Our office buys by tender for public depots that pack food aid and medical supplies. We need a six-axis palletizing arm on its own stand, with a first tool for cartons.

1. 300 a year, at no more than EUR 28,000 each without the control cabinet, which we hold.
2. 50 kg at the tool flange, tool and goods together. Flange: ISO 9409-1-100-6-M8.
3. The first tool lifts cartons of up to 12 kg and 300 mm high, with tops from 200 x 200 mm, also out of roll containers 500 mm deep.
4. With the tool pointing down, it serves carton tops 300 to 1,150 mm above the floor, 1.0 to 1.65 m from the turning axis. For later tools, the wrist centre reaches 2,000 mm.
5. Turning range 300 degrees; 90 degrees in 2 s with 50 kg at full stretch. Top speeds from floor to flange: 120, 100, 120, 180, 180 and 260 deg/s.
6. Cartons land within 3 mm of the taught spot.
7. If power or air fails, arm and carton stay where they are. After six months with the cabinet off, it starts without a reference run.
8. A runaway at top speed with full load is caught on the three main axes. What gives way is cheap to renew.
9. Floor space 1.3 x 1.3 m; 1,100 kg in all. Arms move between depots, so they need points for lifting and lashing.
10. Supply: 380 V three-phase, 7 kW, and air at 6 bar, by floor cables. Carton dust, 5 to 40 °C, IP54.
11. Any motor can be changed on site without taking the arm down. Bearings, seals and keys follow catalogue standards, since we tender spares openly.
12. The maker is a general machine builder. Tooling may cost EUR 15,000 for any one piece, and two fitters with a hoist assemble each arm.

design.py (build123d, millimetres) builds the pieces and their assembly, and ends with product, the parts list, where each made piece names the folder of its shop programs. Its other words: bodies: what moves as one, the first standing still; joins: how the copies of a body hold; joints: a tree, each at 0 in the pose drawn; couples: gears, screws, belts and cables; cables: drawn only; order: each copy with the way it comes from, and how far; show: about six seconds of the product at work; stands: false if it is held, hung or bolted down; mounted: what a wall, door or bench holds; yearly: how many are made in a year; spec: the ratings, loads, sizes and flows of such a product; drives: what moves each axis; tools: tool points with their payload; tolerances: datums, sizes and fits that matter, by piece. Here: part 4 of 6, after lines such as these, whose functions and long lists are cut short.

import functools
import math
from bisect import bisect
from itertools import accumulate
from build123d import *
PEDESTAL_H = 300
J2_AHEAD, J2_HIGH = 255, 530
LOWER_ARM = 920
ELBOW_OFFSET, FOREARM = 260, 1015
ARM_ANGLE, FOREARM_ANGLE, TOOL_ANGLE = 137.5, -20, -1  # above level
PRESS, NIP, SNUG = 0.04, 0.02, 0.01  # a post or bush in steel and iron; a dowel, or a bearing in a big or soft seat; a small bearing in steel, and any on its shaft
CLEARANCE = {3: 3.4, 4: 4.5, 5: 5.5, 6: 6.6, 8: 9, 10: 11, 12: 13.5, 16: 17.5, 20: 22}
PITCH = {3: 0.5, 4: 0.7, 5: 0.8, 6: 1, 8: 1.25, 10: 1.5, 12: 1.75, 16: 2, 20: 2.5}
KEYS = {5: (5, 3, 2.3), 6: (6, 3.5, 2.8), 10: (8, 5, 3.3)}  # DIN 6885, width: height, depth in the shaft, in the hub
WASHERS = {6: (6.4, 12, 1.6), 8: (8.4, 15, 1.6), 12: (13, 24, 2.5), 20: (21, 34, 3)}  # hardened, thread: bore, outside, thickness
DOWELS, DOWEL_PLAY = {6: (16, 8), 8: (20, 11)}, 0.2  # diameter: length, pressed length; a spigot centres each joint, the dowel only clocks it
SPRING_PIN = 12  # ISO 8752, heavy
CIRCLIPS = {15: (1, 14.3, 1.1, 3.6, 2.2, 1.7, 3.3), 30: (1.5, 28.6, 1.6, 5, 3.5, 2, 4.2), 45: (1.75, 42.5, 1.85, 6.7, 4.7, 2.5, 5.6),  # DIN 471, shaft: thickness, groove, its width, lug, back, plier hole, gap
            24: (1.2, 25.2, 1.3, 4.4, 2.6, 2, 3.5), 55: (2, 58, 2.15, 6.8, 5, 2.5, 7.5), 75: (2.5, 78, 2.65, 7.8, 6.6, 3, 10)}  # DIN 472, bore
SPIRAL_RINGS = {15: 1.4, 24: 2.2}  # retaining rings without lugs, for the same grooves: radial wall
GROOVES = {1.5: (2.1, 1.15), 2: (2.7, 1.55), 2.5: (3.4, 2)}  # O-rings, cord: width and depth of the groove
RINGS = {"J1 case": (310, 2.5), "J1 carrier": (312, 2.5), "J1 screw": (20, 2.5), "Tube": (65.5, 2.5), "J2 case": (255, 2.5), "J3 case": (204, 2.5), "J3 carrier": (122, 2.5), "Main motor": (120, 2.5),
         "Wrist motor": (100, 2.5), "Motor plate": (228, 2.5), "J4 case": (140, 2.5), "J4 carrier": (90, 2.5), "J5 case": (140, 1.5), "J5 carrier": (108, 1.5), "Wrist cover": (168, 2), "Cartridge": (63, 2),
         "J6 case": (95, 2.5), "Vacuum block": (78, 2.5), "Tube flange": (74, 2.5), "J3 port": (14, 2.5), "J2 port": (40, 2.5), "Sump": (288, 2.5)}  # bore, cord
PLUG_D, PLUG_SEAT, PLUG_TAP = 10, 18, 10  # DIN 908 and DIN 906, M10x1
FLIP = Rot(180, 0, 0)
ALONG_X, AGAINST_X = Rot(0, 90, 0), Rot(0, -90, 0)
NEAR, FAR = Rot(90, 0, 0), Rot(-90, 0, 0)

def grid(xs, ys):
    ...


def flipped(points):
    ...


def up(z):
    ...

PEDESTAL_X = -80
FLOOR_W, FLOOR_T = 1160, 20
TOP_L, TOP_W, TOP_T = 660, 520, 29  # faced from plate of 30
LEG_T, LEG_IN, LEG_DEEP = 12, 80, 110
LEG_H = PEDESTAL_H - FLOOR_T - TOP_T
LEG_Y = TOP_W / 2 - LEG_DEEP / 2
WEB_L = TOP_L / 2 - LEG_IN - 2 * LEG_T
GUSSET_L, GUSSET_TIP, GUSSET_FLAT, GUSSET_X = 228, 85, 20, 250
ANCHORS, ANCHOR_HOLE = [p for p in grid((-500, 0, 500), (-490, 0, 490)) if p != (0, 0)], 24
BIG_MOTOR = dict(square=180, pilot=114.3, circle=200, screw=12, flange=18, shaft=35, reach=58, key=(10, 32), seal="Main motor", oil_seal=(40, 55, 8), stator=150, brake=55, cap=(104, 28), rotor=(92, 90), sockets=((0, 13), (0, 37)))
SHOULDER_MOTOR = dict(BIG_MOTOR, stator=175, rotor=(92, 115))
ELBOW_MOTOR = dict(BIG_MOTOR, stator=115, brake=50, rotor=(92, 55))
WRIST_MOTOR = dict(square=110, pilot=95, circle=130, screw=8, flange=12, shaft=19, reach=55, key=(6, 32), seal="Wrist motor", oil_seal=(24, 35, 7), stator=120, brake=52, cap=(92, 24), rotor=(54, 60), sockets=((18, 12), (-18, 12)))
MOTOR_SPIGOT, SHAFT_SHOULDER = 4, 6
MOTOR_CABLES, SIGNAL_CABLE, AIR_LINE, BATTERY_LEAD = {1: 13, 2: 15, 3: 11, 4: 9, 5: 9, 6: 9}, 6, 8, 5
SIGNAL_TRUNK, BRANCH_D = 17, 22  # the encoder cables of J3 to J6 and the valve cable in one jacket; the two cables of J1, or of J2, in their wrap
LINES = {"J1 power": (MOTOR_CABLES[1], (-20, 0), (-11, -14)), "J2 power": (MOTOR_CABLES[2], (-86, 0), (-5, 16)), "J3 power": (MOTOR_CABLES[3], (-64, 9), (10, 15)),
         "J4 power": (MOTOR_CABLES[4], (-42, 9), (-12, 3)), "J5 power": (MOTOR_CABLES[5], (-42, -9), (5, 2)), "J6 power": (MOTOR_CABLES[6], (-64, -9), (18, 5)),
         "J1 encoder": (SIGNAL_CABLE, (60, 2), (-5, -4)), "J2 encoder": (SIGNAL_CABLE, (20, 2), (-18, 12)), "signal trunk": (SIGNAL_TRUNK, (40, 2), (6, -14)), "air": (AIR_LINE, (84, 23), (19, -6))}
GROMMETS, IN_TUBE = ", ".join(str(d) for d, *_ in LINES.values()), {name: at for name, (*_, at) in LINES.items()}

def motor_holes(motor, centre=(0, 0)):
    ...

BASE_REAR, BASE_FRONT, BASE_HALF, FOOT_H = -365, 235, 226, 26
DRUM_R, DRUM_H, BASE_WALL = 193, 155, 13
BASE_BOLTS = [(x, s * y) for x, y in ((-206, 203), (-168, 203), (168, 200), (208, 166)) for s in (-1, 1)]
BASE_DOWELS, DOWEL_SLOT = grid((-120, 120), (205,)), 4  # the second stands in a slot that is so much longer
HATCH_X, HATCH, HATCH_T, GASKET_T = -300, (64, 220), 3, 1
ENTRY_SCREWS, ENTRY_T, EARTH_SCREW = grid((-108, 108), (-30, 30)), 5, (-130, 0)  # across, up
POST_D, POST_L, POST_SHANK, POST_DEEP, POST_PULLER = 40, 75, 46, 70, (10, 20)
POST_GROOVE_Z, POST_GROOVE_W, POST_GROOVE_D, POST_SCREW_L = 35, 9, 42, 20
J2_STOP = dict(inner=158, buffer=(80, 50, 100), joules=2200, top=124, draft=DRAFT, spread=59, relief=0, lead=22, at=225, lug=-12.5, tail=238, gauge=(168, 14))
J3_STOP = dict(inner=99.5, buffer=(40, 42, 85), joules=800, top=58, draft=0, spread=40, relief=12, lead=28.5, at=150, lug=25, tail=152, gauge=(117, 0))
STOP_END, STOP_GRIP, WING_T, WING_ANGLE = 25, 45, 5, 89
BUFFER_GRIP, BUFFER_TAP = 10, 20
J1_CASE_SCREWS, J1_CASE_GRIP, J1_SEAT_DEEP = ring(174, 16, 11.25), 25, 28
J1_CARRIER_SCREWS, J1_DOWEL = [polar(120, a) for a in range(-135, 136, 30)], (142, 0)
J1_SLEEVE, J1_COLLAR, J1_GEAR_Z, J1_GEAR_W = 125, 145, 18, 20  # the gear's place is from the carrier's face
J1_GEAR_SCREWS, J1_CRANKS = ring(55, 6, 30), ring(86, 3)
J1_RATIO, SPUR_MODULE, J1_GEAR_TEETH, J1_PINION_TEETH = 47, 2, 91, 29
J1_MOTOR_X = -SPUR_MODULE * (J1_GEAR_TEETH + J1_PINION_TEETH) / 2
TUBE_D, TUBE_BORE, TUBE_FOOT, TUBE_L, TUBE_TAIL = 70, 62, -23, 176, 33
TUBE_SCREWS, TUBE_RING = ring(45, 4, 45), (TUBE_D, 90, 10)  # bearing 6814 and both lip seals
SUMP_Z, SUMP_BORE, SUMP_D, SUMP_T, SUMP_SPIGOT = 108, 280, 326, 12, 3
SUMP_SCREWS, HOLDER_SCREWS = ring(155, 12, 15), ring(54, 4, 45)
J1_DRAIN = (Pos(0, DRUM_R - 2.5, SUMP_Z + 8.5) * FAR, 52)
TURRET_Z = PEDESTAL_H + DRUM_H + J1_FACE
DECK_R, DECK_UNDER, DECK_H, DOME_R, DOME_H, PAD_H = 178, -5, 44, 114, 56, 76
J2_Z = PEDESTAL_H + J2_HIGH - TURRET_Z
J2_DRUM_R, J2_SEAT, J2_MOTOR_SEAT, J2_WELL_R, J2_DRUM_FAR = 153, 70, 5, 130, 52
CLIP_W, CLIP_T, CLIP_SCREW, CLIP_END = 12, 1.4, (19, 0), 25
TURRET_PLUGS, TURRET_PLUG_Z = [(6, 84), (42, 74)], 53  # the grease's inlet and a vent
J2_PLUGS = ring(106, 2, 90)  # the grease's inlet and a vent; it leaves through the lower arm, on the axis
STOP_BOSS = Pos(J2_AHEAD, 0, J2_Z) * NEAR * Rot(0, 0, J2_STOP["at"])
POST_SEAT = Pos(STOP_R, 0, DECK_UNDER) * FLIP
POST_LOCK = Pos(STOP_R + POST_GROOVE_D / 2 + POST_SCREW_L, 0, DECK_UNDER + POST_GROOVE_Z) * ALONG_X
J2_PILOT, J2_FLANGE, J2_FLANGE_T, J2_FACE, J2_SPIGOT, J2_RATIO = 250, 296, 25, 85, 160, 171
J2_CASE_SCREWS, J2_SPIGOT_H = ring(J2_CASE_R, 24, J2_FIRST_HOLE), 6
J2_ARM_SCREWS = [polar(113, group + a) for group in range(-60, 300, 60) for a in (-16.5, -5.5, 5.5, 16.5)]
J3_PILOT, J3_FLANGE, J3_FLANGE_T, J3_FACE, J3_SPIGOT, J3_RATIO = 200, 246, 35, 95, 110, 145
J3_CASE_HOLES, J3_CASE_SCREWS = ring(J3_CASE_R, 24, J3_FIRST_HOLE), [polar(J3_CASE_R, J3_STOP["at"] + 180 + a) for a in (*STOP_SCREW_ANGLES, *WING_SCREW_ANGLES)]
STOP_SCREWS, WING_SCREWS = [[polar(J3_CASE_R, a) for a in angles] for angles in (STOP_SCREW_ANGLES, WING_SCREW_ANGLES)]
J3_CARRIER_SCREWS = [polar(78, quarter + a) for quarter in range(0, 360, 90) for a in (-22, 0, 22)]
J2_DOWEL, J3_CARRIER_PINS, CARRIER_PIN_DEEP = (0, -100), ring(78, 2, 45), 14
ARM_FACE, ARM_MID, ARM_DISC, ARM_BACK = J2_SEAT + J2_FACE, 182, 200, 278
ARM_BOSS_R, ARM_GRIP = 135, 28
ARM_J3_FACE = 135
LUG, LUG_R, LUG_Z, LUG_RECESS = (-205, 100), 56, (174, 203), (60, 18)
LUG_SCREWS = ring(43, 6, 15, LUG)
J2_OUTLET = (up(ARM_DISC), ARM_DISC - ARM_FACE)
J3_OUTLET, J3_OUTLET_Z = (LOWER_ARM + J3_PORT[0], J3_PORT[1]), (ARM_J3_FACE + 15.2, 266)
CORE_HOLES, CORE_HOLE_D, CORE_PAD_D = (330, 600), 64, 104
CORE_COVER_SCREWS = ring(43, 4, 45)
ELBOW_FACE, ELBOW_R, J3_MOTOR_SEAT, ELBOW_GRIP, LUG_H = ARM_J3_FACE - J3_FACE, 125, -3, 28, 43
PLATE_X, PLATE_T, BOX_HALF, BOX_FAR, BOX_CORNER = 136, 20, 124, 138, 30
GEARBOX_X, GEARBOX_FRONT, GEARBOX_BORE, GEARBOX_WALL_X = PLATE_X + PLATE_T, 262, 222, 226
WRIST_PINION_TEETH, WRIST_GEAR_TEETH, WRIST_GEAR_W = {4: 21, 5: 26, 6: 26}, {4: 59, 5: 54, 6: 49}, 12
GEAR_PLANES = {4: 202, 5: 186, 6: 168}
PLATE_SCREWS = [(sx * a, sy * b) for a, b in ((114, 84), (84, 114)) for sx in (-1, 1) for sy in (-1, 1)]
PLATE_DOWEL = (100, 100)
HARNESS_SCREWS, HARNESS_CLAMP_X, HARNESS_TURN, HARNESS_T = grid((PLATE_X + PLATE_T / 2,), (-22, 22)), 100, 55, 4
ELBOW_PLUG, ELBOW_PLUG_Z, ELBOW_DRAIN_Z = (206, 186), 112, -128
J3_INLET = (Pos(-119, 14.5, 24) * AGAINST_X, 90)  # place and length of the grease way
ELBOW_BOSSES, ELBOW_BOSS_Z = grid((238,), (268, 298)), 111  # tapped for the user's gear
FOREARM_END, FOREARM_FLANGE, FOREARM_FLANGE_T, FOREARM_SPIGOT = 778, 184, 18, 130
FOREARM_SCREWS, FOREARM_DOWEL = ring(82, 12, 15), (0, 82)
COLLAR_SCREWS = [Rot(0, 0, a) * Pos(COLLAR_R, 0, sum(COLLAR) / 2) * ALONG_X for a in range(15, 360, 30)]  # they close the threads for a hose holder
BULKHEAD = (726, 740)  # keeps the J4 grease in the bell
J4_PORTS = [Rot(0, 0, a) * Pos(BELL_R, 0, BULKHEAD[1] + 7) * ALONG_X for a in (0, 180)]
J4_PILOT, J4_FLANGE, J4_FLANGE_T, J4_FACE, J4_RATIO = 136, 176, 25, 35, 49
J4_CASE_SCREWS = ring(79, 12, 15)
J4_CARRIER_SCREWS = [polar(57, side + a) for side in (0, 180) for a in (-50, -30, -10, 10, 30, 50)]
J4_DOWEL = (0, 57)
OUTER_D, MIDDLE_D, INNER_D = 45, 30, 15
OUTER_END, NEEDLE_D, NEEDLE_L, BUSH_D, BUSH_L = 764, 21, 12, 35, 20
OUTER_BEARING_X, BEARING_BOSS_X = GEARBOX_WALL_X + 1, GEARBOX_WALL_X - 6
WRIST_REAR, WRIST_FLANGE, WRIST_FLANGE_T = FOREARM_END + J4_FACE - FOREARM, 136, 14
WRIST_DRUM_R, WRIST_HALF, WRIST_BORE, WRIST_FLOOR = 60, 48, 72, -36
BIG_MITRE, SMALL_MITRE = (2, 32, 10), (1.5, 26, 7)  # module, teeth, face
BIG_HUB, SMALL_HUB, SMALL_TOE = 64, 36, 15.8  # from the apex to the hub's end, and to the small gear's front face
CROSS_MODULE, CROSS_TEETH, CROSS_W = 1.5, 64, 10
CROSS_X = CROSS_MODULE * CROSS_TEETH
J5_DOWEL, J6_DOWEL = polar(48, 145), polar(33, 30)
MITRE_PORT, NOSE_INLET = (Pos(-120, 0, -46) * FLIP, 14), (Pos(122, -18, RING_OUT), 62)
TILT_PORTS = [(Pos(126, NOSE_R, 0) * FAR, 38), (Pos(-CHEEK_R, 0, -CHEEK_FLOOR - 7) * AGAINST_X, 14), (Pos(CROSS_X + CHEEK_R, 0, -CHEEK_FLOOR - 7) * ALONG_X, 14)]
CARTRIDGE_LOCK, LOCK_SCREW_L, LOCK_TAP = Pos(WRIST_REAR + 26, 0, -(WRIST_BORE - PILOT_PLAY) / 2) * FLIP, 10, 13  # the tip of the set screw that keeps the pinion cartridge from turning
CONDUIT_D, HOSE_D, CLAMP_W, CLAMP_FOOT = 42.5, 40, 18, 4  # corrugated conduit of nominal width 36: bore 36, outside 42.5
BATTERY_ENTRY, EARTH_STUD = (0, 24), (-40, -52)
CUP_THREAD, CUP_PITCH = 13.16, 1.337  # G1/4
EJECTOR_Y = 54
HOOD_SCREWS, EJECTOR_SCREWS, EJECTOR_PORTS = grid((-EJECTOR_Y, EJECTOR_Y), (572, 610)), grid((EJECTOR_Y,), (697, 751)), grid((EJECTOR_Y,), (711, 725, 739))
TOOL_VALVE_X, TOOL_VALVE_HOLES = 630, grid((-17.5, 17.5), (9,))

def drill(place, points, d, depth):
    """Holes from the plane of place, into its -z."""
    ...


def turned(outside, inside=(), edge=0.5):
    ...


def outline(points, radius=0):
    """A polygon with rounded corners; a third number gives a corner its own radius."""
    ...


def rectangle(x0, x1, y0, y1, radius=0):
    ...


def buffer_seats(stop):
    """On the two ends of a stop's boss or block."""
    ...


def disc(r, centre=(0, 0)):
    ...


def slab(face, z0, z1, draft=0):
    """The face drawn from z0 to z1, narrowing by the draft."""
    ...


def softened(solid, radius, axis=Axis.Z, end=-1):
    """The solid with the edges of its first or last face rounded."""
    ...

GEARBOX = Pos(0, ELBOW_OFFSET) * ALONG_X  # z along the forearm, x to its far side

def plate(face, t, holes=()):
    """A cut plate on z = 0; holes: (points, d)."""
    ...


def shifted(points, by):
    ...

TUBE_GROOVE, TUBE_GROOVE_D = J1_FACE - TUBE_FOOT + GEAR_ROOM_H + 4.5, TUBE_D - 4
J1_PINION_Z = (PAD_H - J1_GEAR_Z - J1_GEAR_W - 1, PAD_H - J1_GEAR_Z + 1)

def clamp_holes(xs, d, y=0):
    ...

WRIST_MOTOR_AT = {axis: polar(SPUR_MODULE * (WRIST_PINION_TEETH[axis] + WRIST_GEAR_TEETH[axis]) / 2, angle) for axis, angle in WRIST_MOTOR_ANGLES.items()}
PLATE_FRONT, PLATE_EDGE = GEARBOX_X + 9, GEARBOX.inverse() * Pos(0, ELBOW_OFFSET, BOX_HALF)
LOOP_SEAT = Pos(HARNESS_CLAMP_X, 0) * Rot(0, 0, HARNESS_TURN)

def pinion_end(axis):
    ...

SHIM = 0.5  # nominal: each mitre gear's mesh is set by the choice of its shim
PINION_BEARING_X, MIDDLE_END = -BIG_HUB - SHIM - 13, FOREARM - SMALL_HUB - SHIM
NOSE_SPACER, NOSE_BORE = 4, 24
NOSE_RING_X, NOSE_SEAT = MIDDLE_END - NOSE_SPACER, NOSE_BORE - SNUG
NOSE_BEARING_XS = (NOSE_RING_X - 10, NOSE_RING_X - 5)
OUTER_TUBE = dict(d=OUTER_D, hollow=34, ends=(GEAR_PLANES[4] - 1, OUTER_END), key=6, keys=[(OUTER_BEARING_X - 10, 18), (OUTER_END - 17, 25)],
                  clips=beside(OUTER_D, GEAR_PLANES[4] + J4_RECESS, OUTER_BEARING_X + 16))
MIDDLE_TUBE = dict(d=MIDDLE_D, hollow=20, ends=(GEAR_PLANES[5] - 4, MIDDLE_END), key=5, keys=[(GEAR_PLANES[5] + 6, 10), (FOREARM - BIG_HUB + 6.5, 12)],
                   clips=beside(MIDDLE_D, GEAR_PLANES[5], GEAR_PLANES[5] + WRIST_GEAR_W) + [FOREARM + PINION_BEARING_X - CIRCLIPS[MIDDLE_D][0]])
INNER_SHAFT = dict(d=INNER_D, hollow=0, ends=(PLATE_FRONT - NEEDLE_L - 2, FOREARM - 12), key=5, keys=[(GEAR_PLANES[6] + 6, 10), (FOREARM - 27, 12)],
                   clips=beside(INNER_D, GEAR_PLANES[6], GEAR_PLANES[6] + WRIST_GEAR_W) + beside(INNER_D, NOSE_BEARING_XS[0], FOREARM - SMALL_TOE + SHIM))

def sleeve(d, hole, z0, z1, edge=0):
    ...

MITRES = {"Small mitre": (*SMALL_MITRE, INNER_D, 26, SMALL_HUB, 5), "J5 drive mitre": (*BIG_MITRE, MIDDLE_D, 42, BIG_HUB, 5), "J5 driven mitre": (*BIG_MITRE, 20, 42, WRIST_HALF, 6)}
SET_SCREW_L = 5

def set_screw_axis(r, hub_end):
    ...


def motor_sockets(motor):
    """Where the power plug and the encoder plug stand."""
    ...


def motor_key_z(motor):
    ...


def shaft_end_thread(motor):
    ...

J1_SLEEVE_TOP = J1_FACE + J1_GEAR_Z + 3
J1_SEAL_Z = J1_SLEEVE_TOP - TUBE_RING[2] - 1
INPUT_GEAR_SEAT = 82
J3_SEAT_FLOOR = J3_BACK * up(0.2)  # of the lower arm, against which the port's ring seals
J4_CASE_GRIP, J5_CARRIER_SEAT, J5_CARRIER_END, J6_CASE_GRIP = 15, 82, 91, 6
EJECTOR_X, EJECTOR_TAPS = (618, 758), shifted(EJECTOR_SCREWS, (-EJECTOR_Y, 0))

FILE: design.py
EJECTOR_SIDE, EJECTOR_CAP_SCREWS = Pos(12, EJECTOR_X[1] - 12, 0) * ALONG_X, grid((24, 41, 58), (0,))


def make_vacuum_ejector():
    """Hangs under the deck; y along the tool."""
    with BuildPart() as part:
        add(softened(slab(rectangle(-12, 12, *EJECTOR_X, 4), 0, -68), 3, end=0))
        drill(up(0), EJECTOR_TAPS, 5, 14)
        drill(up(0), shifted(EJECTOR_PORTS, (-EJECTOR_Y, 0)), 8.2, 16)
        drill(EJECTOR_SIDE, EJECTOR_CAP_SCREWS, 4, 8)
    return part.part


def make_tool_valve():
    """On its side, the spool along x; the outlets' elbows are turned up and away from the coils, the supply's toward them."""
    with BuildPart() as part:
        extrude(outline([(-27, -13.5), (60, -13.5), (60, 38.5), (35, 38.5), (35, 13.5), (-27, 13.5)], 1), 18)
        add(Pos(60, 27.5, 9) * ALONG_X * sleeve(13, 0, 0, 8))
        for x, side, swivel in ((2, 1, -45), (-19, 1, -45), (-8, -1, 90)):
            add([Pos(x, 0, 9) * Rot(-90 * side, 0, 0) * sleeve(14, 0, 13, 32), Pos(x, 25 * side, 9) * Rot(0, swivel, 0) * sleeve(13, 0, 0, 24)])
        drill(up(18), TOOL_VALVE_HOLES, CLEARANCE[3], 18)
    return part.part


def make_cable_entry_plate():
    """Split, with a grommet that grips each line."""
    return plate(rectangle(-116, 116, -48, 48, 6), ENTRY_T, [(ENTRY_SCREWS, CLEARANCE[6]), ([BATTERY_ENTRY], BATTERY_LEAD), *(([at], d) for d, at, _ in LINES.values())])


def make_cable_holder():
    """Split, with a grommet that grips each line and keeps it off the turning cable tube."""
    return plate(disc(62), ENTRY_T, [(HOLDER_SCREWS, CLEARANCE[5]), *(([at], d) for d, _, at in LINES.values())])


def make_cable_star(d, places):
    """Slit rubber insert of a conduit clamp, along x, that grips each line."""
    with BuildPart() as part:
        with BuildSketch(Plane.YZ):
            Circle((d + PRESS) / 2)
            for name, at in places.items():
                with Locations(at):
                    Circle(LINES[name][0] / 2, mode=Mode.SUBTRACT)
        extrude(amount=CLAMP_W / 2, both=True)
    return part.part


def make_ring_terminal():
    """For M6; its wire leaves along +x."""
    with BuildPart() as part:
        with BuildSketch():
            Circle(6)
            Rectangle(13, 4.8, align=(Align.MIN, Align.CENTER))
            Circle(3.2, mode=Mode.SUBTRACT)
        extrude(amount=1)
        add(up(2.8) * ALONG_X * sleeve(5.6, 3.6, 12, 18.5))
    return part.part


def make_push_in_fitting():
    return turned([(PLUG_D, -8, 0), (15, 0, 16)], [(6, -8, 4), (8.2, 4, 16)])


VACUUM_CUP_D = 80  # lip diameter, free
VACUUM_CUP_H = 22  # height of the rubber
VACUUM_CUP_NECK = 9  # height of the neck
VACUUM_CUP_WALL = 4  # wall thickness at the neck
VACUUM_CUP_POST = 12  # diameter of the spigot that holds the cup
VACUUM_CUP_BARB = 1.05  # how far the barb that keeps the cup on stands out of the spigot
VACUUM_CUP_CAVITY = 6.5  # depth of the hollow
VACUUM_CUP_N = 8  # stop pads in the hollow
VACUUM_CUP_DT = CUP_THREAD  # thread diameter, major
VACUUM_CUP_PITCH = CUP_PITCH  # thread pitch
VACUUM_CUP_LT = 9.5  # thread length
VACUUM_CUP_HEX = 17  # width across flats
VACUUM_CUP_HEX_H = 6  # height of the hexagon
VACUUM_CUP_BORE = 6  # suction bore


def make_vacuum_cup_fitting():
    up, down = (Align.CENTER, Align.CENTER, Align.MIN), (Align.CENTER, Align.CENTER, Align.MAX)
    with BuildPart() as fitting:
        with BuildSketch():
            RegularPolygon(VACUUM_CUP_HEX / 2, 6, major_radius=False)
        extrude(amount=-VACUUM_CUP_HEX_H)
        Cylinder(VACUUM_CUP_DT / 2, VACUUM_CUP_LT, align=up)
        chamfer(fitting.faces().sort_by(Axis.Z)[-1].edges(), VACUUM_CUP_PITCH * 0.6)
        Cylinder(VACUUM_CUP_POST / 2, VACUUM_CUP_HEX_H + VACUUM_CUP_NECK, align=down)  # the spigot in the cup's neck
        with Locations((0, 0, -VACUUM_CUP_HEX_H - 0.5 * VACUUM_CUP_NECK)):  # barb that keeps the cup on
            Cone(VACUUM_CUP_POST / 2, VACUUM_CUP_POST / 2 + VACUUM_CUP_BARB, 0.4 * VACUUM_CUP_NECK, align=down)
        Cylinder(VACUUM_CUP_BORE / 2, 100, mode=Mode.SUBTRACT)
    return fitting.part


def make_vacuum_cup_cup():
    top, low, b = -VACUUM_CUP_HEX_H, -VACUUM_CUP_HEX_H - VACUUM_CUP_H, VACUUM_CUP_POST / 2
    roof, lip = low + VACUUM_CUP_CAVITY, max(0.4, VACUUM_CUP_WALL / 4)
    with BuildPart() as cup:
        with BuildSketch(Plane.XZ):
            with BuildLine():
                Polyline((b, top), (b + VACUUM_CUP_WALL, top), (b + VACUUM_CUP_WALL, top - VACUUM_CUP_NECK * 0.8), (VACUUM_CUP_D * 0.36 + 0.5, roof + VACUUM_CUP_WALL * 0.7), (VACUUM_CUP_D / 2, low + lip), (VACUUM_CUP_D / 2, low), (VACUUM_CUP_D * 0.33, roof), (b, roof), close=True)
            make_face()
        revolve(axis=Axis.Z)
        with Locations((0, 0, top - 0.5 * VACUUM_CUP_NECK)):  # snaps over the spigot's barb
            Cone(b, b + VACUUM_CUP_BARB, 0.4 * VACUUM_CUP_NECK, align=(Align.CENTER, Align.CENTER, Align.MAX), mode=Mode.SUBTRACT)
        if VACUUM_CUP_N:  # pads that keep the sheet from being drawn in
            with Locations((0, 0, roof - VACUUM_CUP_CAVITY * 0.2)), PolarLocations(VACUUM_CUP_D * 0.25, VACUUM_CUP_N):
                Box(VACUUM_CUP_D * 0.14, VACUUM_CUP_D * 0.04, VACUUM_CUP_CAVITY * 0.6)
    return cup.part


# ================================================================ frames of the links
BASE = up(PEDESTAL_H)
J1_SEAT = BASE * up(DRUM_H)
TURRET = up(TURRET_Z)
SHOULDER = TURRET * Pos(J2_AHEAD, 0, J2_Z) * NEAR
ARM = SHOULDER * Rot(0, 0, ARM_ANGLE)
ELBOW = ARM * Pos(LOWER_ARM, 0) * Rot(0, 0, FOREARM_ANGLE - ARM_ANGLE)
FORE = ELBOW * GEARBOX
HAND = ELBOW * Pos(FOREARM, ELBOW_OFFSET)
TILT = HAND * Rot(0, 0, TOOL_ANGLE - FOREARM_ANGLE)
TOOL = TILT * ALONG_X
HALF_TURN = Rot(0, 0, 180)


def point(frame, *local):
    return [round(v, 3) for v in (frame * Pos(*local)).position] if local else [round(v, 3) for v in frame.position]


def heading(frame, *local):
    return [round(v, 5) for v in ((frame * Pos(*(local or (0, 0, 1)))).position - frame.position).normalized()]


def aimed(frame, x, y, z, turn, rise):
    """The frame moved to a point, its x turned about z and raised toward z."""
    return frame * Pos(x, y, z) * Rot(0, 0, turn) * Rot(0, -rise, 0)


def meshed(driver, teeth, frame, own_teeth, contact):
    """The frame turned about its z so that its gear meshes with the driver's at the point contact."""
    angles = [math.degrees(math.atan2(p.Y, p.X)) for p in ((f.inverse() * contact).position for f in (driver, frame))]
    ways = [Vector(heading(f * Rot(0, 0, a), 0, 1, 0)) for f, a in zip((driver, frame), angles)]
    return frame * Rot(0, 0, angles[1] + math.copysign(360 / own_teeth, ways[0].dot(ways[1])) * (0.5 - angles[0] * teeth / 360 % 1))


MOTORS = {1: (BIG_MOTOR, TURRET * Pos(J1_MOTOR_X, 0, PAD_H) * Rot(0, 180, 0)), 2: (SHOULDER_MOTOR, SHOULDER * up(-J2_MOTOR_SEAT) * HALF_TURN), 3: (ELBOW_MOTOR, ELBOW * up(J3_MOTOR_SEAT) * HALF_TURN),
          **{axis: (WRIST_MOTOR, FORE * Pos(*at, PLATE_X) * Rot(0, 0, 0 if axis == 6 else 180)) for axis, at in WRIST_MOTOR_AT.items()}}
ROTORS = {1: meshed(TURRET, J1_GEAR_TEETH, MOTORS[1][1], J1_PINION_TEETH, TURRET * Pos(J1_MOTOR_X / 2, 0)), 2: MOTORS[2][1], 3: MOTORS[3][1],
          **{axis: meshed(FORE, WRIST_GEAR_TEETH[axis], MOTORS[axis][1], WRIST_PINION_TEETH[axis], FORE * Pos(at[0] / 2, at[1] / 2)) for axis, at in WRIST_MOTOR_AT.items()}}
APEX = FORE * up(FOREARM) * FLIP
J5_INPUT = meshed(APEX, BIG_MITRE[1], HAND, BIG_MITRE[1], HAND * Pos(-20, 0, 20))
CROSS = meshed(APEX, SMALL_MITRE[1], HAND * FLIP, SMALL_MITRE[1], HAND * Pos(-20, 0, -20))
SECOND = meshed(CROSS, CROSS_TEETH, TILT * Pos(CROSS_X, 0) * FLIP, CROSS_TEETH, TILT * Pos(CROSS_X / 2, 0))
J6_INPUT = meshed(SECOND, SMALL_MITRE[1], TOOL * up(CROSS_X), SMALL_MITRE[1], TILT * Pos(CROSS_X + 20, 0, -20))

# ================================================================ parts list: where each copy stands, on which body, and how it goes in
ORANGE, CREAM, BLACK, OLIVE, PALE = "#f0481c paint", "#d8d2bc paint", "#1c1c1c paint", "#8a7c3c paint", "#d6d6cc paint"
IRON, CAST_ALLOY, ALLOY = "ductile iron", "aluminium A356", "aluminium 6061-T6"
MILD, SHEET_STEEL, CARBON, GEAR_STEEL, TEMPERED = "mild steel S235", "steel DC01", "steel C45", "case-hardening steel 16MnCr5", "alloy steel 42CrMo4"
STRUCTURAL = "structural steel S355"
PIECES, PLACES, BODIES, JOINS, WHERE = {}, {}, {"ground": []}, [], {}


def placed(name, body_name, places, entry):
    PIECES.setdefault(name, entry)
    names = []
    for place in places:
        PLACES.setdefault(name, []).append(place)
        names.append(f"{name}-{len(PLACES[name])}")
        WHERE[names[-1]] = place
    BODIES.setdefault(body_name, []).extend(names)
    return names


def made(name, body_name, material, finish, *places, **more):
    return placed(name, body_name, places, {"folder": name.lower().replace(" ", "_"), "material": material, "finish": finish, **more})


def bought(name, body_name, what, *places, **more):
    return placed(name, body_name, places, {"bought": what, **more})


def join(these, those, how):
    JOINS.extend([a, b, how] for a in these for b in those)


def put(names, way, travel):
    """A step of the order; way is a frame, whose z it comes from, or a direction."""
    return [{"put": names, "from": heading(way) if isinstance(way, Location) else list(way), "travel": travel}]


def first(names):
    return [{"put": names}]


def aside(name, steps, way, travel):
    return [{"group": name, "steps": steps}] + put([f"@{name}"], way, travel)


def spots(place, points):
    return [place * Pos(*p) for p in points]


# Cap screws are of class 12.9; on and in aluminium they are tightened as class 8.8.
def screws(name, body_name, d, length, place, points, standard="ISO4762", finish="blackened steel"):
    return put(bought(name, body_name, f"{standard} M{d}x{length}", *spots(place, points), finish=finish), place, length + 2)


def washers(body_name, d, place, points):
    hole, outside, t = WASHERS[d]
    return put(bought(f"Washer M{d}", body_name, f"hardened washer {hole} x {outside} x {t}, 300 HV", *spots(place, points), material=CARBON, finish="zinc steel", grams=round((outside**2 - hole**2) * t / 162, 1)), place, 20)


def tucked_screws(name, body_name, d, length, place, points, finish="blackened steel", washer=False):
    """Screws behind a flange, which come to their holes from the side."""
    layers = [(washers(body_name, d, place, points), 10)] if washer else []
    layers += [(screws(name, body_name, d, length, place * up(WASHERS[d][2] * washer), points, finish=finish), length + 12)]
    return [{"put": [n], "path": [[lift * v for v in heading(place)], [90 * v for v in heading(place, *p, 0)]]} for steps, lift in layers for n, p in zip(steps[0]["put"], points)]


def buttons(name, body_name, d, length, place, points, finish="zinc steel"):
    return screws(name, body_name, d, length, place, points, "ISO7380", finish)


def tapped(place, points, d, depth, pitch=None):
    return [{"male": False, "d": d, "pitch": pitch or PITCH[d], "from": point(place, *p, 0), "to": point(place, *p, -depth)} for p in points]


def male(d, pitch, z0, z1):
    return [{"male": True, "d": d, "pitch": pitch, "from": [0, 0, z0], "to": [0, 0, z1]}]


def o_ring(name, body_name, *places):
    inside, cord = RINGS[name]
    return bought(f"{name} O-ring", body_name, f"O-ring {inside} x {cord}, NBR 70", *places, material="rubber NBR", finish="black rubber", grams=round((inside + cord) * cord**2 / 340, 1))


def face_seal(name, body_name, place, points=((0, 0),)):
    """O-rings in the grooves of the face at place."""
    return put(o_ring(name, body_name, *spots(place * up(-GROOVES[RINGS[name][1]][1] / 2), points)), place, 10)


def dowel(body_name, place, at, d, into):
    """Pressed into the face at place, which looks along its z."""
    length, pressed = DOWELS[d]
    names = bought("Dowel" if d == 8 else "Small dowel", body_name, f"ISO2338 {d}x{length}", place * Pos(*at, -pressed))
    join(names, into, "press")
    return put(names, place, pressed + 4)


def spring_pins(body_name, length, place, points, deep, into):
    names = bought(f"Spring pin {length}", body_name, f"slotted spring pin ISO 8752 {SPRING_PIN} x {length}, heavy duty, 104 kN in double shear", *spots(place * up(-deep), points),
                   material="spring steel", finish="blackened steel", grams=round(0.57 * length))
    join(names, into, "press")
    return put(names, place, length)


def circlip(body_name, place, d, on, way, travel):
    t, groove, width, _, back, *_ = CIRCLIPS[d]
    what = f"{'shaft circlip DIN 471' if groove < d else 'bore circlip DIN 472'} {d} x {t}, groove {groove} x {width}"
    names = bought(f"Circlip {d}", body_name, what, place, material="spring steel", finish="blackened steel", grams=round(d * t * back / 50, 1))
    join(names, on, "snap")
    return put(names, way, travel)


def spiral_ring(body_name, place, d, on, travel):
    t, groove, width, *_ = CIRCLIPS[d]
    what = f"spiral retaining ring without lugs, for a {'shaft' if groove < d else 'bore'} of {d}, {t} thick, groove {groove} x {width}"
    names = bought(f"Spiral ring {d}", body_name, what, place, material="spring steel", finish="blackened steel", grams=round(d * t * SPIRAL_RINGS[d] / 40, 1))
    join(names, on, "snap")
    return put(names, place, travel)


def key_at(body_name, frame, d, width, length, z):
    height, deep, _ = KEYS[width]
    return bought(f"Key {width}x{length}", body_name, f"parallel key DIN6885 A {width} x {height} x {length}, steel C45", frame * Pos(d / 2 - deep, 0, z) * ALONG_X,
                  material=CARBON, finish="bright steel", grams=round(width * height * length * 0.0072, 1))


def key(body_name, frame, d, width, length, z):
    return put(key_at(body_name, frame, d, width, length, z), frame * ALONG_X, 8)


def bearing(number, size, place, shaft_body, on, housing_body, into):
    d, outer, width = size
    what, grams = f"deep groove ball bearing {number}-2RS C3, {d} x {outer} x {width}", (outer**2 - d**2) * width * 0.0021
    rings = [bought(f"Bearing {number} {ring_name} ring", b, what, place, material="bearing steel 100Cr6", finish="bright steel", grams=round(grams))[0] for ring_name, b in (("inner", shaft_body), ("outer", housing_body))]
    join(rings[:1], on, "press")
    join(rings[1:], into, "press")
    return rings


def lip_seal(size, body_name, place, into):
    names = bought(f"Lip seal {size[0]}", body_name, "rotary shaft seal {} x {} x {}, type A, FKM".format(*size), place, material="rubber FKM", finish="black rubber", grams=round(0.55 * size[0]))
    join(names, into, "press")
    return names


def shim(body_name, place, d=INNER_D, outer=20, name=None):
    return bought(name or f"Shim {d}", body_name, f"shim ring {d} x {outer} x {SHIM}", place, material="spring steel", finish="bright steel", grams=round((outer**2 - d**2) * SHIM / 162, 2))


def grease_plugs(body_name, place, points):
    return put(bought("Grease plug", body_name, "screw plug DIN908 M10x1, steel, hexagon socket 5, with sealing ring", *spots(place, points), material=MILD, finish="zinc steel", grams=7, threads=male(PLUG_D, 1, 0, -8)), place, 12)


def taper_plugs(body_name, frame, places):
    names = bought("Taper plug", body_name, "taper screw plug DIN906 M10x1, steel, hexagon socket 5", *[frame * p for p in places], material=MILD, finish="zinc steel", grams=4, threads=male(PLUG_D, 1, 0, -8))
    return [step for n in names for step in put([n], WHERE[n], 12)]


def gasket(name, place, on):
    names = bought(name, "ground", f"{name.lower()}, self-adhesive EPDM foam 2 mm, pressed to {GASKET_T}", place, material="rubber EPDM", finish="black rubber", grams=4)
    join(names, on, "glue")
    return put(names, place, 5)


def clamps(name, body_name, d, place, xs, y=0, length=8, grams=18):
    names = bought(name, body_name, f"conduit clamp {d}, PA6, with hinged lid", *spots(place, grid(xs, (y,))), material="PA6", finish="black plastic", grams=grams)
    return put(names, place, 20) + screws(f"Clamp screw {length}", body_name, 4, length, place * up(CLAMP_FOOT), clamp_holes(xs, d, y), finish="zinc steel")


def cable_clips(seats):
    steps = []
    for seat in [TURRET * s for s in seats]:
        steps += put(bought("Cable clip", "turret", f"nylon P-clip {BRANCH_D} mm, {CLIP_W} wide, M5, black", seat, material="PA6", finish="black plastic", grams=2), seat, 10)
        steps += buttons("Clip screw", "turret", 5, 8, seat * up(2 * CLIP_T + 0.2), [CLIP_SCREW], "blackened steel")
    return steps


def buffers(axis, body_name, place, stop):
    """On the two ends of the boss or block at place."""
    (width, high, length), steps = stop["buffer"], []
    what = f"stop buffer {width} x {high} x {length}, polyurethane 95 Shore A with a steel foot, {stop['joules']} J at {0.4 * length:.0f} mm"
    for end in [place * seat for seat in buffer_seats(stop)]:
        steps += put(bought(f"J{axis} stop buffer", body_name, what, end, material="TPU", finish="black rubber", grams=round(width * high * length / 700)), end, 10)
        steps += screws("Stop screw", body_name, 8, 25, end * up(BUFFER_GRIP), [(0, 0)])
        steps[-1]["travel"] = length + 20
    return steps


# name, rating, grams of stator, rotor, brake and encoder
MOTOR_KINDS = {1: ("Main", "AC servo motor 180 mm, 4.6 kW, 22 N m at 2000 rpm, top speed 3000 rpm, 380 V 11.6 A, with shaft oil seal, 24 V brake 32 N m and 17-bit absolute encoder", (14500, 6000, 4200, 400)),
               2: ("Shoulder", "AC servo motor 180 mm, 5.6 kW, 27 N m at 2000 rpm, top speed 3000 rpm, 380 V 14.7 A, with shaft oil seal, 24 V brake 32 N m and 17-bit absolute encoder", (17000, 7300, 4200, 400)),
               3: ("Elbow", "AC servo motor 180 mm, 2.5 kW, 12 N m at 2000 rpm, top speed 3000 rpm, 380 V 7.4 A, with shaft oil seal, 24 V brake 16 N m and 17-bit absolute encoder", (10500, 4200, 3600, 400)),
               4: ("Wrist", "AC servo motor 110 mm, 1.2 kW, 4 N m at 3000 rpm, top speed 4500 rpm, 400 V 3 A, with shaft oil seal, 24 V brake 4 N m and 17-bit absolute encoder", (3700, 1400, 1200, 250))}
MOTOR_KINDS |= {5: MOTOR_KINDS[4], 6: MOTOR_KINDS[4]}
DRIVEN_BY, PINIONS, PLUGS, SET_SCREWS = {}, {}, {}, {}

def servo(axis, body_name, length, input_gear=None):
    """The motor of an axis with its seal, key, pinion, screws and plugs."""
    (motor, frame), (kind, rating, grams), rotor, turning = MOTORS[axis], MOTOR_KINDS[axis], ROTORS[axis], f"J{axis} rotor"
    end = shaft_end_thread(motor)
    unit = bought(f"{kind} motor stator", body_name, rating, frame, finish=BLACK, material=ALLOY, grams=grams[0])
    unit += bought(f"{kind} motor rotor", turning, rating, rotor, finish="bright steel", material=CARBON, grams=grams[1], threads=tapped(up(motor["reach"]), [(0, 0)], end, 20))
    unit += bought(f"{kind} motor brake", body_name, rating, frame, finish=BLACK, material=ALLOY, grams=grams[2])
    unit += bought(f"{kind} motor encoder", body_name, rating, frame, finish="black plastic", material="PA6-GF30", grams=grams[3])
    # The oil seal keeps the gear room's grease out of the motor and its brake
    unit += bought(f"{kind} motor lip seal", body_name, rating, frame * up(MOTOR_SPIGOT - motor["oil_seal"][2]), finish="black rubber", material="rubber FKM")
    DRIVEN_BY[axis] = unit[:2]
    steps = first(unit) + face_seal(motor["seal"], body_name, frame) + key(turning, rotor, motor["shaft"], *motor["key"], motor_key_z(motor))
    if input_gear:
        steps += put(input_gear, rotor, 55) + screws("Input gear screw, thread lock", turning, 8, 40, rotor * up(INPUT_GEAR_SEAT), [(0, 0)])
        steps[-1]["travel"] = 100
    else:
        z = J1_PINION_Z[1] if axis == 1 else pinion_end(axis)
        PINIONS[axis] = made(f"J{axis} pinion", turning, GEAR_STEEL, "bright steel", rotor)
        washer = bought(f"End washer M{end}", turning, f"shaft end washer M{end}", rotor * up(z), material=MILD, finish="zinc steel", grams=5 * end - 20)
        steps += put(PINIONS[axis], rotor, 70) + put(washer, rotor, 10)
        steps += screws(f"{'Long pinion' if axis == 4 else 'Pinion'} screw M{end}, thread lock", turning, end, {1: 20, 4: 40}.get(axis, 25), rotor * up(z + 3), [(0, 0)])
    steps = aside(f"J{axis} motor", steps, frame * FLIP, 150) + screws(f"Motor screw M{motor['screw']}", body_name, motor["screw"], length, frame * up(-motor["flange"]) * FLIP, motor_holes(motor), finish="zinc steel")
    PLUGS[axis] = [frame * s * Rot(0, 0, {1: -90, 2: 90, 3: -90, 4: 125, 5: -160}.get(axis, 0)) for s in motor_sockets(motor)]
    for place, name, what in zip(PLUGS[axis], ("Power plug", "Encoder plug"), ("M23 angled plug, power and brake, 6 pins, 630 V 28 A", "M23 angled plug, encoder, 12 pins")):
        plug = bought(name, body_name, what, place, material="zinc", finish="black plastic", grams=90)
        join(plug, unit[2:3], "press")  # held by its quick-lock ring
        steps += put(plug, place, 12)
    return steps


def reducer(axis, what, *parts):
    """parts: case, carrier and input, each (body, place, grams, finish, tapped holes)."""
    return [bought(f"J{axis} reducer {part}", b, what, place, material=TEMPERED, finish=finish, grams=grams, **({"threads": threads} if threads else {}))[0]
            for part, (b, place, grams, finish, threads) in zip(("case", "carrier", "input"), parts)]


def mitre(name, body_name, place, set_screw=True):
    module, teeth, _, hole, hub, hub_end, _ = MITRES[name]
    names = bought(name, body_name, f"mitre gear, module {module}, {teeth} teeth, hardened, bore {hole} H7 ground", place, material=GEAR_STEEL, finish="bright steel", grams=240 if module == 2 else 70,
                   threads=tapped(set_screw_axis(hub / 2, hub_end), [(0, 0)], 4, (hub - hole) / 2))
    if set_screw:
        seat = place * set_screw_axis(hole / 2 + SET_SCREW_L, hub_end)
        SET_SCREWS[names[0]] = put(bought("Set screw", body_name, f"ISO4026 M4x{SET_SCREW_L}", seat), seat, 12)
    return names


def put_mitre(names, way, travel):
    return put(names, way, travel) + SET_SCREWS[names[0]]


ABOVE, BELOW, BACK = (0, 0, 1), (0, 0, -1), FORE * FLIP

# ---------------------------------------------------------------- pedestal
STAND = Pos(PEDESTAL_X, 0, FLOOR_T)
UPRIGHT = NEAR * up(-LEG_T / 2)
floor_plate = made("Floor plate", "ground", MILD, CREAM, STAND * up(-FLOOR_T))
top_plate = made("Top plate", "ground", MILD, CREAM, STAND * up(LEG_H))
ORDER = first(floor_plate)
for sx, sy in grid((-1, 1), (-1, 1)):
    web = made("Leg web", "ground", MILD, CREAM, STAND * Pos(sx * (LEG_IN + LEG_T + WEB_L / 2), sy * LEG_Y) * UPRIGHT)
    flanges = made("Leg flange", "ground", MILD, CREAM, *[STAND * Pos(sx * x, sy * LEG_Y) * Rot(0, 0, 90) * UPRIGHT for x in (LEG_IN + LEG_T / 2, TOP_L / 2 - LEG_T / 2)])
    gussets = made("Gusset", "ground", MILD, CREAM, STAND * Pos(sx * TOP_L / 2, sy * LEG_Y) * Rot(0, 0, 90 - 90 * sx) * UPRIGHT, STAND * Pos(sx * GUSSET_X, sy * (LEG_Y + LEG_T / 2)) * Rot(0, 0, 90 * sy) * UPRIGHT)
    join(web + flanges + gussets, floor_plate, "weld")  # fillet welds
    join(web + flanges, top_plate, "weld")
    join(flanges + gussets[1:], web, "weld")
    join(gussets[:1], flanges[1:], "weld")
    ORDER += put(web, ABOVE, 20) + put(flanges, ABOVE, 260) + put(gussets, ABOVE, 260)
studs = bought("Anchor stud", "ground", "chemical anchor stud M20, the end above the floor", *spots(STAND * up(-FLOOR_T), ANCHORS), material=MILD, finish="zinc steel", grams=190, hosted=True, threads=male(20, 2.5, 10, 78))  # bonded 170 deep in the concrete, not in a machine
base_dowels = bought("Base dowel", "ground", "ISO2338 16x40", *spots(BASE * up(-20), BASE_DOWELS))
join(base_dowels, top_plate, "press")
ORDER += put(top_plate, ABOVE, 30) + put(studs, ABOVE, 30) + put(bought("Anchor washer", "ground", "ISO7089 M20", *spots(STAND, ANCHORS)), ABOVE, 65)
ORDER += put(bought("Anchor nut", "ground", "ISO4032 M20", *spots(STAND * up(3), ANCHORS), finish="blackened steel"), ABOVE, 60) + put(base_dowels, ABOVE, 25)

# ---------------------------------------------------------------- base, J1 and turret
base = made("Base", "ground", IRON, ORANGE, BASE)
turret = made("Turret", "turret", IRON, ORANGE, TURRET)
TUBE = J1_SEAT * up(TUBE_FOOT)
j1_unit = reducer(1, "hollow cycloidal reducer size 200, 47 to 1, 2000 N m, peak 5000 N m, with main bearings for 8800 N m and oil seal, open to grease from face to face", ("ground", J1_SEAT, 24000, ORANGE, None),
                  ("turret", J1_SEAT, 31000, ORANGE, tapped(up(TUBE_FOOT) * FLIP, TUBE_SCREWS, 6, 16)), ("J1 input", J1_SEAT, 3500, "bright steel", tapped(up(J1_SLEEVE_TOP), J1_GEAR_SCREWS, 6, 16)))
cable_tube = made("Cable tube", "turret", CARBON, "bright steel", TUBE)
centre_gear = made("Centre gear", "J1 input", GEAR_STEEL, "bright steel", TURRET * up(J1_GEAR_Z))
steps = first(j1_unit) + face_seal("J1 case", "ground", J1_SEAT * FLIP) + face_seal("J1 carrier", "turret", TURRET) + face_seal("J1 screw", "turret", TURRET, J1_CARRIER_SCREWS) + face_seal("Tube flange", "turret", TUBE * FLIP)
steps += put(lip_seal(TUBE_RING, "J1 input", J1_SEAT * up(J1_SEAL_Z), j1_unit[2:]), ABOVE, 14) + put(cable_tube, BELOW, 180) + screws("Hub screw", "turret", 6, 20, TUBE * up(-8) * FLIP, TUBE_SCREWS)
steps += put(centre_gear, ABOVE, 60) + screws("Hub screw", "J1 input", 6, 20, TURRET * up(J1_GEAR_Z + J1_GEAR_W - 7), J1_GEAR_SCREWS)
steps += put(bearing(6814, TUBE_RING, TURRET * up(J1_GEAR_Z + J1_GEAR_W - 10), "turret", cable_tube, "J1 input", centre_gear), ABOVE, 45)
steps += put(o_ring("Tube", "turret", TUBE * up(TUBE_GROOVE)), ABOVE, 25)
post = put(made("Stop post", "turret", STRUCTURAL, ORANGE, TURRET * POST_SEAT), BELOW, POST_DEEP + 5) + screws("Post screw", "turret", 8, POST_SCREW_L, TURRET * POST_LOCK, [(0, 0)], "ISO4026")
steps = first(base) + aside("J1 reducer", steps, ABOVE, 60) + screws("J1 case screw", "ground", 12, 45, J1_SEAT * up(J1_CASE_GRIP), J1_CASE_SCREWS, finish=ORANGE)
steps += aside("turret casting", first(turret) + post + dowel("turret", TURRET * FLIP, J1_DOWEL, 8, turret), ABOVE, 90)
steps += screws("J1 carrier screw", "turret", 16, 110, J1_SEAT * FLIP, flipped(J1_CARRIER_SCREWS))
SUMP, HOLDER = BASE * up(SUMP_Z), BASE * up(SUMP_Z - SUMP_T - ENTRY_T)
sump_cover = made("Sump cover", "ground", ALLOY, "aluminium", SUMP)
sump_seal = lip_seal(TUBE_RING, "ground", SUMP * up(SUMP_SPIGOT - TUBE_RING[2]), sump_cover)
steps += aside("sump cover", first(sump_cover) + put(sump_seal, ABOVE, 14) + face_seal("Sump", "ground", SUMP), BELOW, 120) + screws("Sump screw", "ground", 6, 22, SUMP * up(-SUMP_T) * FLIP, SUMP_SCREWS)
steps += put(bought("Cable holder", "ground", f"round split cable entry plate with strain relief, grommets of {GROMMETS} mm", HOLDER, material="PA6-GF30", finish="black plastic", grams=70), BELOW, 100)
steps += buttons("Holder screw", "ground", 5, 12, HOLDER * FLIP, HOLDER_SCREWS)
ON_FOOT = BASE * up(FOOT_H - 1)
ORDER += aside("foot", steps, ABOVE, 40) + tucked_screws("Base bolt", "ground", 20, 55, ON_FOOT, BASE_BOLTS[:4], washer=True)  # one lies 190 under the horn, which turns aside with J1
ORDER += washers("ground", 20, ON_FOOT, BASE_BOLTS[4:]) + screws("Base bolt", "ground", 20, 55, ON_FOOT * up(WASHERS[20][2]), BASE_BOLTS[4:])
grommet = bought("Cable grommet", "turret", f"cable grommet for a {TUBE_BORE} bore, rubber", TUBE * up(TUBE_L), material="rubber NBR", finish="black rubber", grams=11)
join(grommet, cable_tube, "press")
ORDER += put(grommet, ABOVE, 20) + taper_plugs("ground", BASE, J1_DRAIN[:1]) + grease_plugs("turret", TURRET * up(TURRET_PLUG_Z), TURRET_PLUGS) + servo(1, "turret", 40)

# ---------------------------------------------------------------- J2, lower arm and J3
J2_UNIT = SHOULDER * up(J2_SEAT)
j2_unit = reducer(2, "cycloidal reducer size 380, 171 to 1, 3700 N m, peak 9300 N m, with main bearings for 7000 N m and oil seal, open to grease from face to face", ("turret", J2_UNIT, 16000, ORANGE, None),
                  ("lower arm", ARM * up(J2_SEAT), 26500, "blackened steel", tapped(up(J2_FACE), J2_ARM_SCREWS, 10, 22)), ("J2 rotor", ROTORS[2], 1100, "bright steel", None))
ORDER += aside("J2 reducer", first(j2_unit[:2]) + face_seal("J2 case", "turret", J2_UNIT * FLIP), SHOULDER, 90)
ORDER += screws("J2 screw", "turret", 10, 45, J2_UNIT * up(J2_FLANGE_T), J2_CASE_SCREWS, finish=ORANGE)
ORDER += buffers(2, "turret", TURRET * STOP_BOSS, J2_STOP) + servo(2, "turret", 40, j2_unit[2:]) + grease_plugs("turret", SHOULDER * up(-J2_MOTOR_SEAT) * FLIP, J2_PLUGS)

lower_arm = made("Lower arm", "lower arm", IRON, ORANGE, ARM)
J3_UNIT, ARM_INSIDE = ARM * Pos(LOWER_ARM, 0, ARM_J3_FACE) * FLIP, ARM * up(ARM_FACE) * FLIP
j3_unit = reducer(3, "cycloidal reducer size 160, 145 to 1, 1600 N m, peak 4000 N m, with main bearings for 4000 N m and oil seal", ("lower arm", J3_UNIT, 9500, ORANGE, None),
                  ("elbow", ELBOW * up(ARM_J3_FACE) * FLIP, 12500, "blackened steel", tapped(up(J3_FACE), J3_CARRIER_SCREWS, 12, 26)), ("J3 rotor", ROTORS[3], 1000, "bright steel", None))
steps = first(j3_unit[:2]) + face_seal("J3 case", "lower arm", J3_UNIT * FLIP) + face_seal("J3 port", "lower arm", J3_UNIT * J3_SEAT_FLOOR) + face_seal("J3 carrier", "elbow", ELBOW * up(ELBOW_FACE) * FLIP)
steps = first(lower_arm) + aside("J3 reducer", steps, J3_UNIT, 30)
steps += screws("J3 case screw", "lower arm", 10, 55, J3_UNIT * up(J3_FLANGE_T), flipped(J3_CASE_SCREWS), finish=ORANGE)
STOP_BLOCK = J3_UNIT * up(J3_FLANGE_T) * Rot(0, 0, -J3_STOP["at"])
steps += put(made("J3 stop block", "lower arm", CARBON, ORANGE, STOP_BLOCK), STOP_BLOCK, 70) + screws("J3 stop screw", "lower arm", 10, 100, STOP_BLOCK * up(STOP_GRIP), STOP_SCREWS)
steps += screws("J3 wing screw", "lower arm", 10, 60, STOP_BLOCK * up(WING_T), WING_SCREWS, finish=ORANGE) + buffers(3, "lower arm", STOP_BLOCK, J3_STOP)
steps += face_seal("J2 port", "lower arm", ARM_INSIDE * up(-J2_SPIGOT_H)) + taper_plugs("lower arm", ARM, J2_OUTLET[:1]) + dowel("lower arm", ARM_INSIDE, *flipped([J2_DOWEL]), 8, lower_arm)
steps += grease_plugs("lower arm", ARM * up(J3_OUTLET_Z[1]), [J3_OUTLET])
steps += put(made("Core cover", "lower arm", SHEET_STEEL, ORANGE, *spots(ARM_INSIDE, grid(CORE_HOLES, (0,)))), ARM_INSIDE, 10)
steps += buttons("Cover screw", "lower arm", 6, 12, ARM_INSIDE * up(3), [(x + a, b) for x in CORE_HOLES for a, b in CORE_COVER_SCREWS], ORANGE)
ORDER += aside("lower arm", steps, ARM, 70) + screws("J2 arm screw", "lower arm", 10, 45, ARM * up(ARM_FACE + ARM_GRIP), J2_ARM_SCREWS)
ORDER += put(made("Lug cover", "lower arm", SHEET_STEEL, ORANGE, ARM * up(LUG_Z[1])), ARM, 10) + buttons("Cover screw", "lower arm", 6, 12, ARM * up(LUG_Z[1] + 3), LUG_SCREWS)

# ---------------------------------------------------------------- elbow, forearm and the three concentric shafts
elbow = made("Elbow housing", "elbow", CAST_ALLOY, ORANGE, ELBOW)
outer_tube = made("Outer tube", "J4 shaft", CARBON, "bright steel", FORE)
middle_tube = made("Middle tube", "J5 shaft", CARBON, "bright steel", FORE)
inner_shaft = made("Inner shaft", "J6 shaft", "hardened shaft steel", "bright steel", FORE)
GEARS = {axis: made(f"J{axis} gear", f"J{axis} shaft", GEAR_STEEL, "bright steel", FORE * up(z)) for axis, z in GEAR_PLANES.items()}
steps = first(elbow) + dowel("elbow", FORE * up(GEARBOX_X) * FLIP, *flipped([PLATE_DOWEL]), 8, elbow) + dowel("elbow", FORE * up(GEARBOX_FRONT), FOREARM_DOWEL, 6, elbow)
steps += spring_pins("elbow", 2 * CARRIER_PIN_DEEP, ELBOW * up(ELBOW_FACE), J3_CARRIER_PINS, CARRIER_PIN_DEEP, elbow) + buttons("Boss screw", "elbow", 8, 10, ELBOW * up(ELBOW_BOSS_Z), ELBOW_BOSSES, ORANGE)
steps += grease_plugs("elbow", ELBOW * up(ELBOW_PLUG_Z), [ELBOW_PLUG]) + grease_plugs("elbow", ELBOW * up(ELBOW_DRAIN_Z) * FLIP, flipped([ELBOW_PLUG])) + grease_plugs("elbow", ELBOW * J3_INLET[0], [(0, 0)])
CARRIER_SEAT = ELBOW * up(ELBOW_FACE - ELBOW_GRIP) * FLIP
ORDER += aside("elbow", steps, ELBOW * FLIP, 60) + washers("elbow", 12, CARRIER_SEAT, J3_CARRIER_SCREWS)
ORDER += screws("J3 carrier screw", "elbow", 12, 50, CARRIER_SEAT * up(WASHERS[12][2]), J3_CARRIER_SCREWS) + servo(3, "elbow", 40, j3_unit[2:])


def shaft_key(body_name, frame, tube, end):
    z, length = tube["keys"][end]
    return key(body_name, frame, tube["d"], tube["key"], length, z)


def shaft_clip(axis, tube, k, on, way=BACK):
    return circlip(f"J{axis} shaft", FORE * up(tube["clips"][k]), tube["d"], on, way, 90)


def rear_gear(axis, tube, on):
    """The key, the gear and its circlip, which go on through the open rear of the gear room."""
    step = {"put": shaft_key(f"J{axis} shaft", FORE, tube, 0)[0]["put"], "path": [[5 * v for v in heading(FORE, 1, 0, 0)], [80 * v for v in heading(BACK)]]}
    return [step] + put(GEARS[axis], BACK, 90) + shaft_clip(axis, tube, 0, on)


bush = bought("Tube bush", "J4 shaft", f"sintered bronze bush {MIDDLE_D} x {BUSH_D} x {BUSH_L}, bore E7 when pressed in on its mandrel", FORE * up(OUTER_BEARING_X), material="sintered bronze", finish="bronze", grams=33)
join(bush, outer_tube, "press")
steps = first(outer_tube) + shaft_clip(4, OUTER_TUBE, 1, outer_tube) + put(bearing(6009, (45, 75, 16), FORE * up(OUTER_BEARING_X), "J4 shaft", outer_tube, "elbow", elbow), BACK, 50) + put(bush, BACK, 50)
ORDER += aside("outer tube", steps, BACK, 620) + circlip("elbow", FORE * up(OUTER_BEARING_X - CIRCLIPS[75][0]), 75, elbow, BACK, 80) + rear_gear(4, OUTER_TUBE, outer_tube)
ORDER += put(lip_seal((45, 62, 8), "elbow", FORE * up(GEARBOX_FRONT - 8) * FLIP, elbow), FORE, 525) + shaft_key("J4 shaft", FORE, OUTER_TUBE, 1)
forearm = made("Forearm", "elbow", CAST_ALLOY, ORANGE, FORE)
steps = first(forearm) + put(lip_seal((60, 80, 8), "elbow", FORE * up(BULKHEAD[1] - 9), forearm), FORE, 50) + taper_plugs("elbow", FORE, J4_PORTS)
for place in COLLAR_SCREWS:
    steps += buttons("Blanking screw", "elbow", 5, 6, FORE * place, [(0, 0)], ORANGE)
ORDER += aside("forearm", steps, FORE, 520) + tucked_screws("Forearm screw", "elbow", 8, 35, FORE * up(GEARBOX_FRONT + FOREARM_FLANGE_T), FOREARM_SCREWS, ORANGE, washer=True)
J4_UNIT = FORE * up(FOREARM_END)
j4_unit = reducer(4, "hollow cycloidal reducer size 25, 49 to 1, 245 N m, peak 610 N m, with main bearings for 900 N m and oil seal", ("elbow", J4_UNIT, 2300, ORANGE, None),
                  ("wrist", J4_UNIT, 3000, ORANGE, tapped(up(J4_FACE), J4_CARRIER_SCREWS, 6, 16)), ("J4 shaft", J4_UNIT, 700, "bright steel", None))
ORDER += aside("J4 reducer", first(j4_unit) + face_seal("J4 case", "elbow", J4_UNIT * FLIP) + face_seal("J4 carrier", "wrist", J4_UNIT * up(J4_FACE)), FORE, 60) + screws("J4 case screw", "elbow", 8, 30, J4_UNIT * up(J4_CASE_GRIP), J4_CASE_SCREWS, finish=ORANGE)

NECK_AXIS = HAND * ALONG_X
pinion_cartridge = made("Pinion cartridge", "wrist", ALLOY, "aluminium", NECK_AXIS)
steps = first(middle_tube) + shaft_clip(5, MIDDLE_TUBE, 2, middle_tube, FORE)
steps += put(bearing(6006, (30, 55, 13), NECK_AXIS * up(PINION_BEARING_X), "J5 shaft", middle_tube, "wrist", pinion_cartridge), FORE, 45)
steps += put(shim("J5 shaft", APEX * up(BIG_HUB), MIDDLE_D, 37), FORE, 30) + shaft_key("J5 shaft", FORE, MIDDLE_TUBE, 1)
steps += aside("pinion cartridge", first(pinion_cartridge) + put(lip_seal((30, 47, 7), "wrist", NECK_AXIS * up(PINION_BEARING_X - 14), pinion_cartridge), FORE, 40), BACK, 790)
drive_mitre = mitre("J5 drive mitre", "J5 shaft", APEX)
steps += circlip("wrist", NECK_AXIS * up(-BIG_HUB - SHIM), 55, pinion_cartridge, FORE, 30) + put_mitre(drive_mitre, FORE, 30)
ORDER += aside("middle tube", steps, FORE, 650) + shaft_clip(5, MIDDLE_TUBE, 1, middle_tube) + rear_gear(5, MIDDLE_TUBE, middle_tube)
inner_mitre = mitre("Small mitre", "J6 shaft", APEX, set_screw=False)
steps = first(inner_shaft) + spiral_ring("J6 shaft", FORE * up(INNER_SHAFT["clips"][2]), INNER_D, inner_shaft, 45)
for x in NOSE_BEARING_XS:
    steps += put(bearing(6802, (15, 24, 5), FORE * up(x), "J6 shaft", inner_shaft, "J5 shaft", middle_tube), FORE, 45)
steps += put(bought("Nose spacer", "J6 shaft", f"ground spacer ring 15 x 17.8 x {NOSE_SPACER}, steel", FORE * up(NOSE_RING_X), material=CARBON, finish="bright steel", grams=2), FORE, 35)
steps += put(shim("J6 shaft", APEX * up(SMALL_HUB), outer=17.8, name="Narrow shim"), FORE, 30) + shaft_key("J6 shaft", FORE, INNER_SHAFT, 1)
ORDER += aside("inner shaft", steps, FORE, 850) + spiral_ring("J5 shaft", FORE * up(NOSE_RING_X), NOSE_BORE, middle_tube, 35)
ORDER += put(inner_mitre, FORE, 30) + put(shim("J6 shaft", APEX * up(SMALL_TOE - SHIM)), FORE, 10) + shaft_clip(6, INNER_SHAFT, 3, inner_shaft, FORE)
ORDER += shaft_clip(6, INNER_SHAFT, 1, inner_shaft) + rear_gear(6, INNER_SHAFT, inner_shaft)
motor_plate = made("Motor plate", "elbow", ALLOY, BLACK, FORE)
needle_cup = bought("Needle bearing cup", "elbow", "drawn cup needle bearing HK1512, 15 x 21 x 12", FORE * up(PLATE_FRONT - NEEDLE_L), material=GEAR_STEEL, finish="bright steel", grams=11)
join(needle_cup, motor_plate, "press")
ORDER += aside("motor plate", first(motor_plate) + put(needle_cup, FORE, 16) + face_seal("Motor plate", "elbow", FORE * up(GEARBOX_X)), BACK, 20)
ORDER += screws("Plate screw", "elbow", 8, 25, FORE * up(PLATE_X + 9) * FLIP, PLATE_SCREWS) + servo(6, "elbow", 25) + servo(5, "elbow", 25) + servo(4, "elbow", 25)
HARNESS = FORE * PLATE_EDGE
ORDER += put(made("Harness bracket", "elbow", MILD, BLACK, HARNESS), HARNESS, 10) + buttons("Harness screw", "elbow", 6, 16, HARNESS * up(HARNESS_T), HARNESS_SCREWS)
ORDER += clamps("Conduit clamp", "elbow", CONDUIT_D, HARNESS * LOOP_SEAT * up(HARNESS_T), (0,))

# ---------------------------------------------------------------- wrist
wrist_body = made("Wrist body", "wrist", CAST_ALLOY, ORANGE, HAND)
tilt_housing = made("Tilt housing", "tilt", CAST_ALLOY, ORANGE, TILT)
steps = first(wrist_body) + dowel("wrist", HAND * Pos(WRIST_REAR, 0, 0) * AGAINST_X, J4_DOWEL, 6, wrist_body) + taper_plugs("wrist", HAND, MITRE_PORT[:1])
ORDER += aside("wrist body", steps, FORE, 190) + face_seal("Cartridge", "wrist", HAND * up(-WRIST_HALF) * FLIP)
ORDER += tucked_screws("Wrist screw", "wrist", 6, 25, NECK_AXIS * up(WRIST_REAR + WRIST_FLANGE_T), J4_CARRIER_SCREWS, ORANGE, washer=True)
ORDER += screws("Cartridge set screw, thread sealant", "wrist", 4, LOCK_SCREW_L, HAND * CARTRIDGE_LOCK * up(LOCK_SCREW_L), [(0, 0)], "ISO4026")
ORDER += put(tilt_housing, TOOL, 170) + dowel("wrist", HAND * up(WRIST_HALF), J5_DOWEL, 8, wrist_body)
ORDER += grease_plugs("tilt", TILT * NOSE_INLET[0], [(0, 0)]) + taper_plugs("tilt", TILT, [place for place, _ in TILT_PORTS])
j5_unit = reducer(5, "cycloidal reducer size 25, 49 to 1, 245 N m, peak 610 N m, with main bearings for 780 N m and oil seal", ("tilt", TILT, 1600, "blackened steel", None),
                  ("wrist", HAND, 2400, "blackened steel", None), ("J5 input", J5_INPUT, 150, "bright steel", None))
